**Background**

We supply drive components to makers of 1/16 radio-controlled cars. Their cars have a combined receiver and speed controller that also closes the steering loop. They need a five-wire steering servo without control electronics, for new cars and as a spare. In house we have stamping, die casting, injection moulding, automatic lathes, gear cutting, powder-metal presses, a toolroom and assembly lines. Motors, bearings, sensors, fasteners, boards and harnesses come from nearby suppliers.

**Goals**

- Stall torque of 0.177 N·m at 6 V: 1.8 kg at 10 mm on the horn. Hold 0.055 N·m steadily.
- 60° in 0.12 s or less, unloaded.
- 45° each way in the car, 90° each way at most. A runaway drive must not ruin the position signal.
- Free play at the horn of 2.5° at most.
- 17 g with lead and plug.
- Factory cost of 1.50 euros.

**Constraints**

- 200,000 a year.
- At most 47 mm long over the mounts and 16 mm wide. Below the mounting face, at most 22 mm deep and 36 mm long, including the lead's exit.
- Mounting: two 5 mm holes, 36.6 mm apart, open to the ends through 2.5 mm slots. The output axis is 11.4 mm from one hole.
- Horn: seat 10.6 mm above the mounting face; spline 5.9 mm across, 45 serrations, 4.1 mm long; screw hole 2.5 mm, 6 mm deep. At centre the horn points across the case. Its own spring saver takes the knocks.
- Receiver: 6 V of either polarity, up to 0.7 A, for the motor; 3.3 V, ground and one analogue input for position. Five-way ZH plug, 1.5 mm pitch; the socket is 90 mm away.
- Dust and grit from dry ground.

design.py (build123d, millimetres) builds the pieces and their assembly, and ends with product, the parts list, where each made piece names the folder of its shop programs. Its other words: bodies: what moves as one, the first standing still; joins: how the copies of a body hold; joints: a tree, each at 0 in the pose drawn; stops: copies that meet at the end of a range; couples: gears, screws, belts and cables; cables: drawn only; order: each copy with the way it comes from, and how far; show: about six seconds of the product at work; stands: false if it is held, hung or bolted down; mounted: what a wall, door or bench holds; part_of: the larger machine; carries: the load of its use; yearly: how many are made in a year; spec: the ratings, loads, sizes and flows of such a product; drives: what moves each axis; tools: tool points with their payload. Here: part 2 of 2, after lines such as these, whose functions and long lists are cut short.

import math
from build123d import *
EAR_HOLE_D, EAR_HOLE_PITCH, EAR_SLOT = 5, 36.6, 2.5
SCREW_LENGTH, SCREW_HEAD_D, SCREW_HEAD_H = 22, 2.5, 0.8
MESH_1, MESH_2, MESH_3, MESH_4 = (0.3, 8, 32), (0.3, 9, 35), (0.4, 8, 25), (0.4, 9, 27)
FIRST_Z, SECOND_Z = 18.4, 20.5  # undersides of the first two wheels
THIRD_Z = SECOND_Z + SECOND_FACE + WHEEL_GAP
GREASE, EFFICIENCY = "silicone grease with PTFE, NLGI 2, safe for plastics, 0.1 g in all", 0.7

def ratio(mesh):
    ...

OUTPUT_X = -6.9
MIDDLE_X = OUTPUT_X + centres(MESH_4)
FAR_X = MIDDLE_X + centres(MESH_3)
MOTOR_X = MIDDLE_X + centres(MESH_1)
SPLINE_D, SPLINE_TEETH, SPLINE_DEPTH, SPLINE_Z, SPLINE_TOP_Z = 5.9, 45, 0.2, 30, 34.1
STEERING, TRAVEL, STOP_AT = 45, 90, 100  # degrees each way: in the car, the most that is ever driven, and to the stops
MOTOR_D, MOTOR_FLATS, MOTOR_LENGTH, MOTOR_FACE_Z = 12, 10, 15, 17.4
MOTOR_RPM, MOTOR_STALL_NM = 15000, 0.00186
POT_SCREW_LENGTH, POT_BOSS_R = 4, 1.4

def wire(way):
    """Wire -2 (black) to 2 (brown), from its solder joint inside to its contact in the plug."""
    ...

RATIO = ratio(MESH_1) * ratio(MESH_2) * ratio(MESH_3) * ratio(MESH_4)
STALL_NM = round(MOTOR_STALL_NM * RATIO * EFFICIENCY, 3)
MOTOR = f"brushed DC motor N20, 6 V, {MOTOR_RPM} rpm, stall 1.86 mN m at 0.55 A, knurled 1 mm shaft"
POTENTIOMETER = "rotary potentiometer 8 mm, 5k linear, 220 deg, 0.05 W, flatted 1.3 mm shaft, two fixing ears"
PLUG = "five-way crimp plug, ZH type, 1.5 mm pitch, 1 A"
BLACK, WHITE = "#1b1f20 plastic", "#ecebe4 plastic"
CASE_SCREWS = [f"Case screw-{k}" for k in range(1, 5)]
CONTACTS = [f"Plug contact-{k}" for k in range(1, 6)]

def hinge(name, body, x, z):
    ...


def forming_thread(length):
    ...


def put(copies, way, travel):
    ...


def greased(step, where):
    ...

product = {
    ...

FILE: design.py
    "pieces": {
        "Top cover": {"folder": "top_cover", "material": "PA6-GF30", "finish": BLACK},
        "Middle case": {"folder": "middle_case", "material": "PA6-GF30", "finish": BLACK},
        "Bottom cover": {"folder": "bottom_cover", "material": "PA6-GF30", "finish": BLACK},
        "Output gear": {"folder": "output_gear", "material": "acetal (POM)", "finish": BLACK},
        "Third gear": {"folder": "third_gear", "material": "PA6", "finish": BLACK},
        "Second gear": {"folder": "second_gear", "material": "acetal (POM)", "finish": WHITE},
        "First gear": {"folder": "first_gear", "material": "PA6", "finish": WHITE},
        "Motor pinion": {"folder": "motor_pinion", "material": "brass C360", "finish": "brass"},
        "Middle pin": {"folder": "middle_pin", "material": "bearing steel 100Cr6", "finish": "steel"},
        "Far pin": {"folder": "far_pin", "material": "bearing steel 100Cr6", "finish": "steel"},
        "Strain relief": {"folder": "strain_relief", "material": "TPE", "finish": BLACK},
        "Motor": {"bought": MOTOR, "material": "steel", "finish": "zinc steel", "grams": 5.4},
        "Motor shaft": {"bought": MOTOR, "material": "steel", "finish": "steel", "grams": 0.11},
        "Capacitor": {"bought": "ceramic disc capacitor 100 nF 50 V", "material": "ceramic", "finish": "#d9962e plastic", "grams": 0.05},
        "Potentiometer": {"bought": POTENTIOMETER, "material": "PBT-GF30", "finish": "#2f7d4a plastic", "grams": 0.6},
        "Potentiometer shaft": {"bought": POTENTIOMETER, "material": "steel", "finish": "steel", "grams": 0.17},
        "Potentiometer screw": {"bought": "thread-forming screw PA 1.4 x 4, small pan head, cross recess", "material": "steel", "finish": "zinc steel", "grams": 0.07, "threads": forming_thread(POT_SCREW_LENGTH)},
        "Case screw": {"bought": "thread-forming screw PA 1.4 x 22, small pan head, cross recess", "material": "steel", "finish": "zinc steel", "grams": 0.27, "threads": forming_thread(SCREW_LENGTH)},
        "Plug": {"bought": PLUG, "material": "PA6", "finish": "#dcdcd8 plastic", "grams": 0.07},
        "Plug contact": {"bought": PLUG, "material": "phosphor bronze", "finish": "tin", "grams": 0.015},
    },
    "bodies": {
        "case": ["Middle case-1"],
        "output": ["Output gear-1", "Potentiometer shaft-1"],
        "third gear": ["Third gear-1"],
        "second gear": ["Second gear-1"],
        "first gear": ["First gear-1"],
        "rotor": ["Motor shaft-1", "Motor pinion-1"],
    },
    "joins": [
        ["Middle pin-1", "Middle case-1", "press"],
        ["Far pin-1", "Middle case-1", "press"],
        ["Motor pinion-1", "Motor shaft-1", "press"],
        ["Capacitor-1", "Motor-1", "solder"],
    ],
    "joints": [
        {**hinge("steer", "output", OUTPUT_X, SPLINE_Z), "range": [-TRAVEL, TRAVEL]},
        hinge("third gear", "third gear", MIDDLE_X, THIRD_Z),
        hinge("second gear", "second gear", FAR_X, SECOND_Z),
        hinge("first gear", "first gear", MIDDLE_X, SECOND_Z),
        hinge("rotor", "rotor", MOTOR_X, MOTOR_FACE_Z),
    ],
    # The stops lie beyond the driven range and short of the ends of the wiper's track: only a fault in the car brings the lug against them.
    "stops": [{"joint": "steer", "at": end, "between": ["Output gear-1", "Middle case-1"]} for end in (-STOP_AT, STOP_AT)],
    "couples": [
        {"follows": "third gear", "drive": "steer", "ratio": -ratio(MESH_4), "between": ["Third gear-1", "Output gear-1"]},
        {"follows": "second gear", "drive": "third gear", "ratio": -ratio(MESH_3), "between": ["Second gear-1", "Third gear-1"]},
        {"follows": "first gear", "drive": "second gear", "ratio": -ratio(MESH_2), "between": ["First gear-1", "Second gear-1"]},
        {"follows": "rotor", "drive": "first gear", "ratio": -ratio(MESH_1), "between": ["Motor pinion-1", "First gear-1"]},
    ],
    "drives": [{"joint": "steer", "by": ["Motor-1", "Motor shaft-1"], "rated": round(STALL_NM / 3, 3), "peak": STALL_NM, "speed": round(6 * MOTOR_RPM / RATIO), "brake": False}],
    "tools": [{"on": "Output gear-1", "at": [OUTPUT_X, 0, SPLINE_TOP_Z], "payload_kg": 1.8}],
    # A five-wire servo has no board: both rails, the current limit and the switch that cuts the drive are in the car's receiver.
    # Motor rail: the receiver's H-bridge, 6 V either way, 0.55 A at stall; black and red wires to the motor's tags, 100 nF across them.
    # Sensor rail: the receiver's 3.3 V, 0.7 mA; white (high) and brown (ground) to the track's ends; yellow from the wiper to its analogue input.
    # The 30 AWG wires and the plug's contacts bear 1 A.
    "cables": [wire(way) for way in range(-2, 3)],
    "order": [
        {"put": ["Middle case-1"]},
        put(["Potentiometer-1", "Potentiometer shaft-1"], -1, 24),
        put(["Potentiometer screw-1", "Potentiometer screw-2"], -1, 12),
        {"group": "motor", "steps": [{"put": ["Motor-1", "Motor shaft-1"]}, put(["Motor pinion-1"], 1, 4), put(["Capacitor-1"], -1, 5)]},
        put(["@motor"], -1, 16),
        # The case is turned upright before the pins go in, and a dispenser greases each part from here to the top cover
        greased(put(["Middle pin-1", "Far pin-1"], 1, 8), "both pins and their bosses"),
        greased(put(["First gear-1"], 1, 14), "teeth of wheel and pinion, thrust ring"),
        greased(put(["Second gear-1"], 1, 10), "teeth of wheel and pinion, thrust ring"),
        greased(put(["Third gear-1"], 1, 9), "teeth of wheel and pinion, top face"),
        greased(put(["Output gear-1"], 1, 11), "teeth, both journals, the hub's end and the groove"),
        put(["Top cover-1"], 1, 19),
        put(["Strain relief-1"], -1, 9),
        {"put": ["Plug-1", *CONTACTS], "from": [0, -1, 0], "travel": 10},
        put(["Bottom cover-1"], -1, 9),
        put(CASE_SCREWS, -1, 25),
    ],
    "show": [
        {"move": {"steer": STEERING}, "seconds": 0.8},
        {"move": {"steer": -STEERING}, "seconds": 1.2},
        {"move": {"steer": TRAVEL - 5}, "seconds": 1.4},
        {"move": {"steer": 5 - TRAVEL}, "seconds": 1.6},
        {"move": {"steer": 0}, "seconds": 1},
    ],
    "carries": [{"on": ["Output gear-1"], "newtons": 17.7, "way": [0, 1, 0]}],
    "stands": False,
    "mounted": ["Top cover-1"],
    "part_of": "1/16 radio-controlled car",
    "spec": {
        "grams": 17,
        "volts": 6,
        "watts": 3.3,
        "lubricant": GREASE,
        "loads": [{"joint": "steer", "newton_metres": 0.177}],
        "mates": [["Top cover-1", f"holes {EAR_HOLE_PITCH}"]],
    },
}
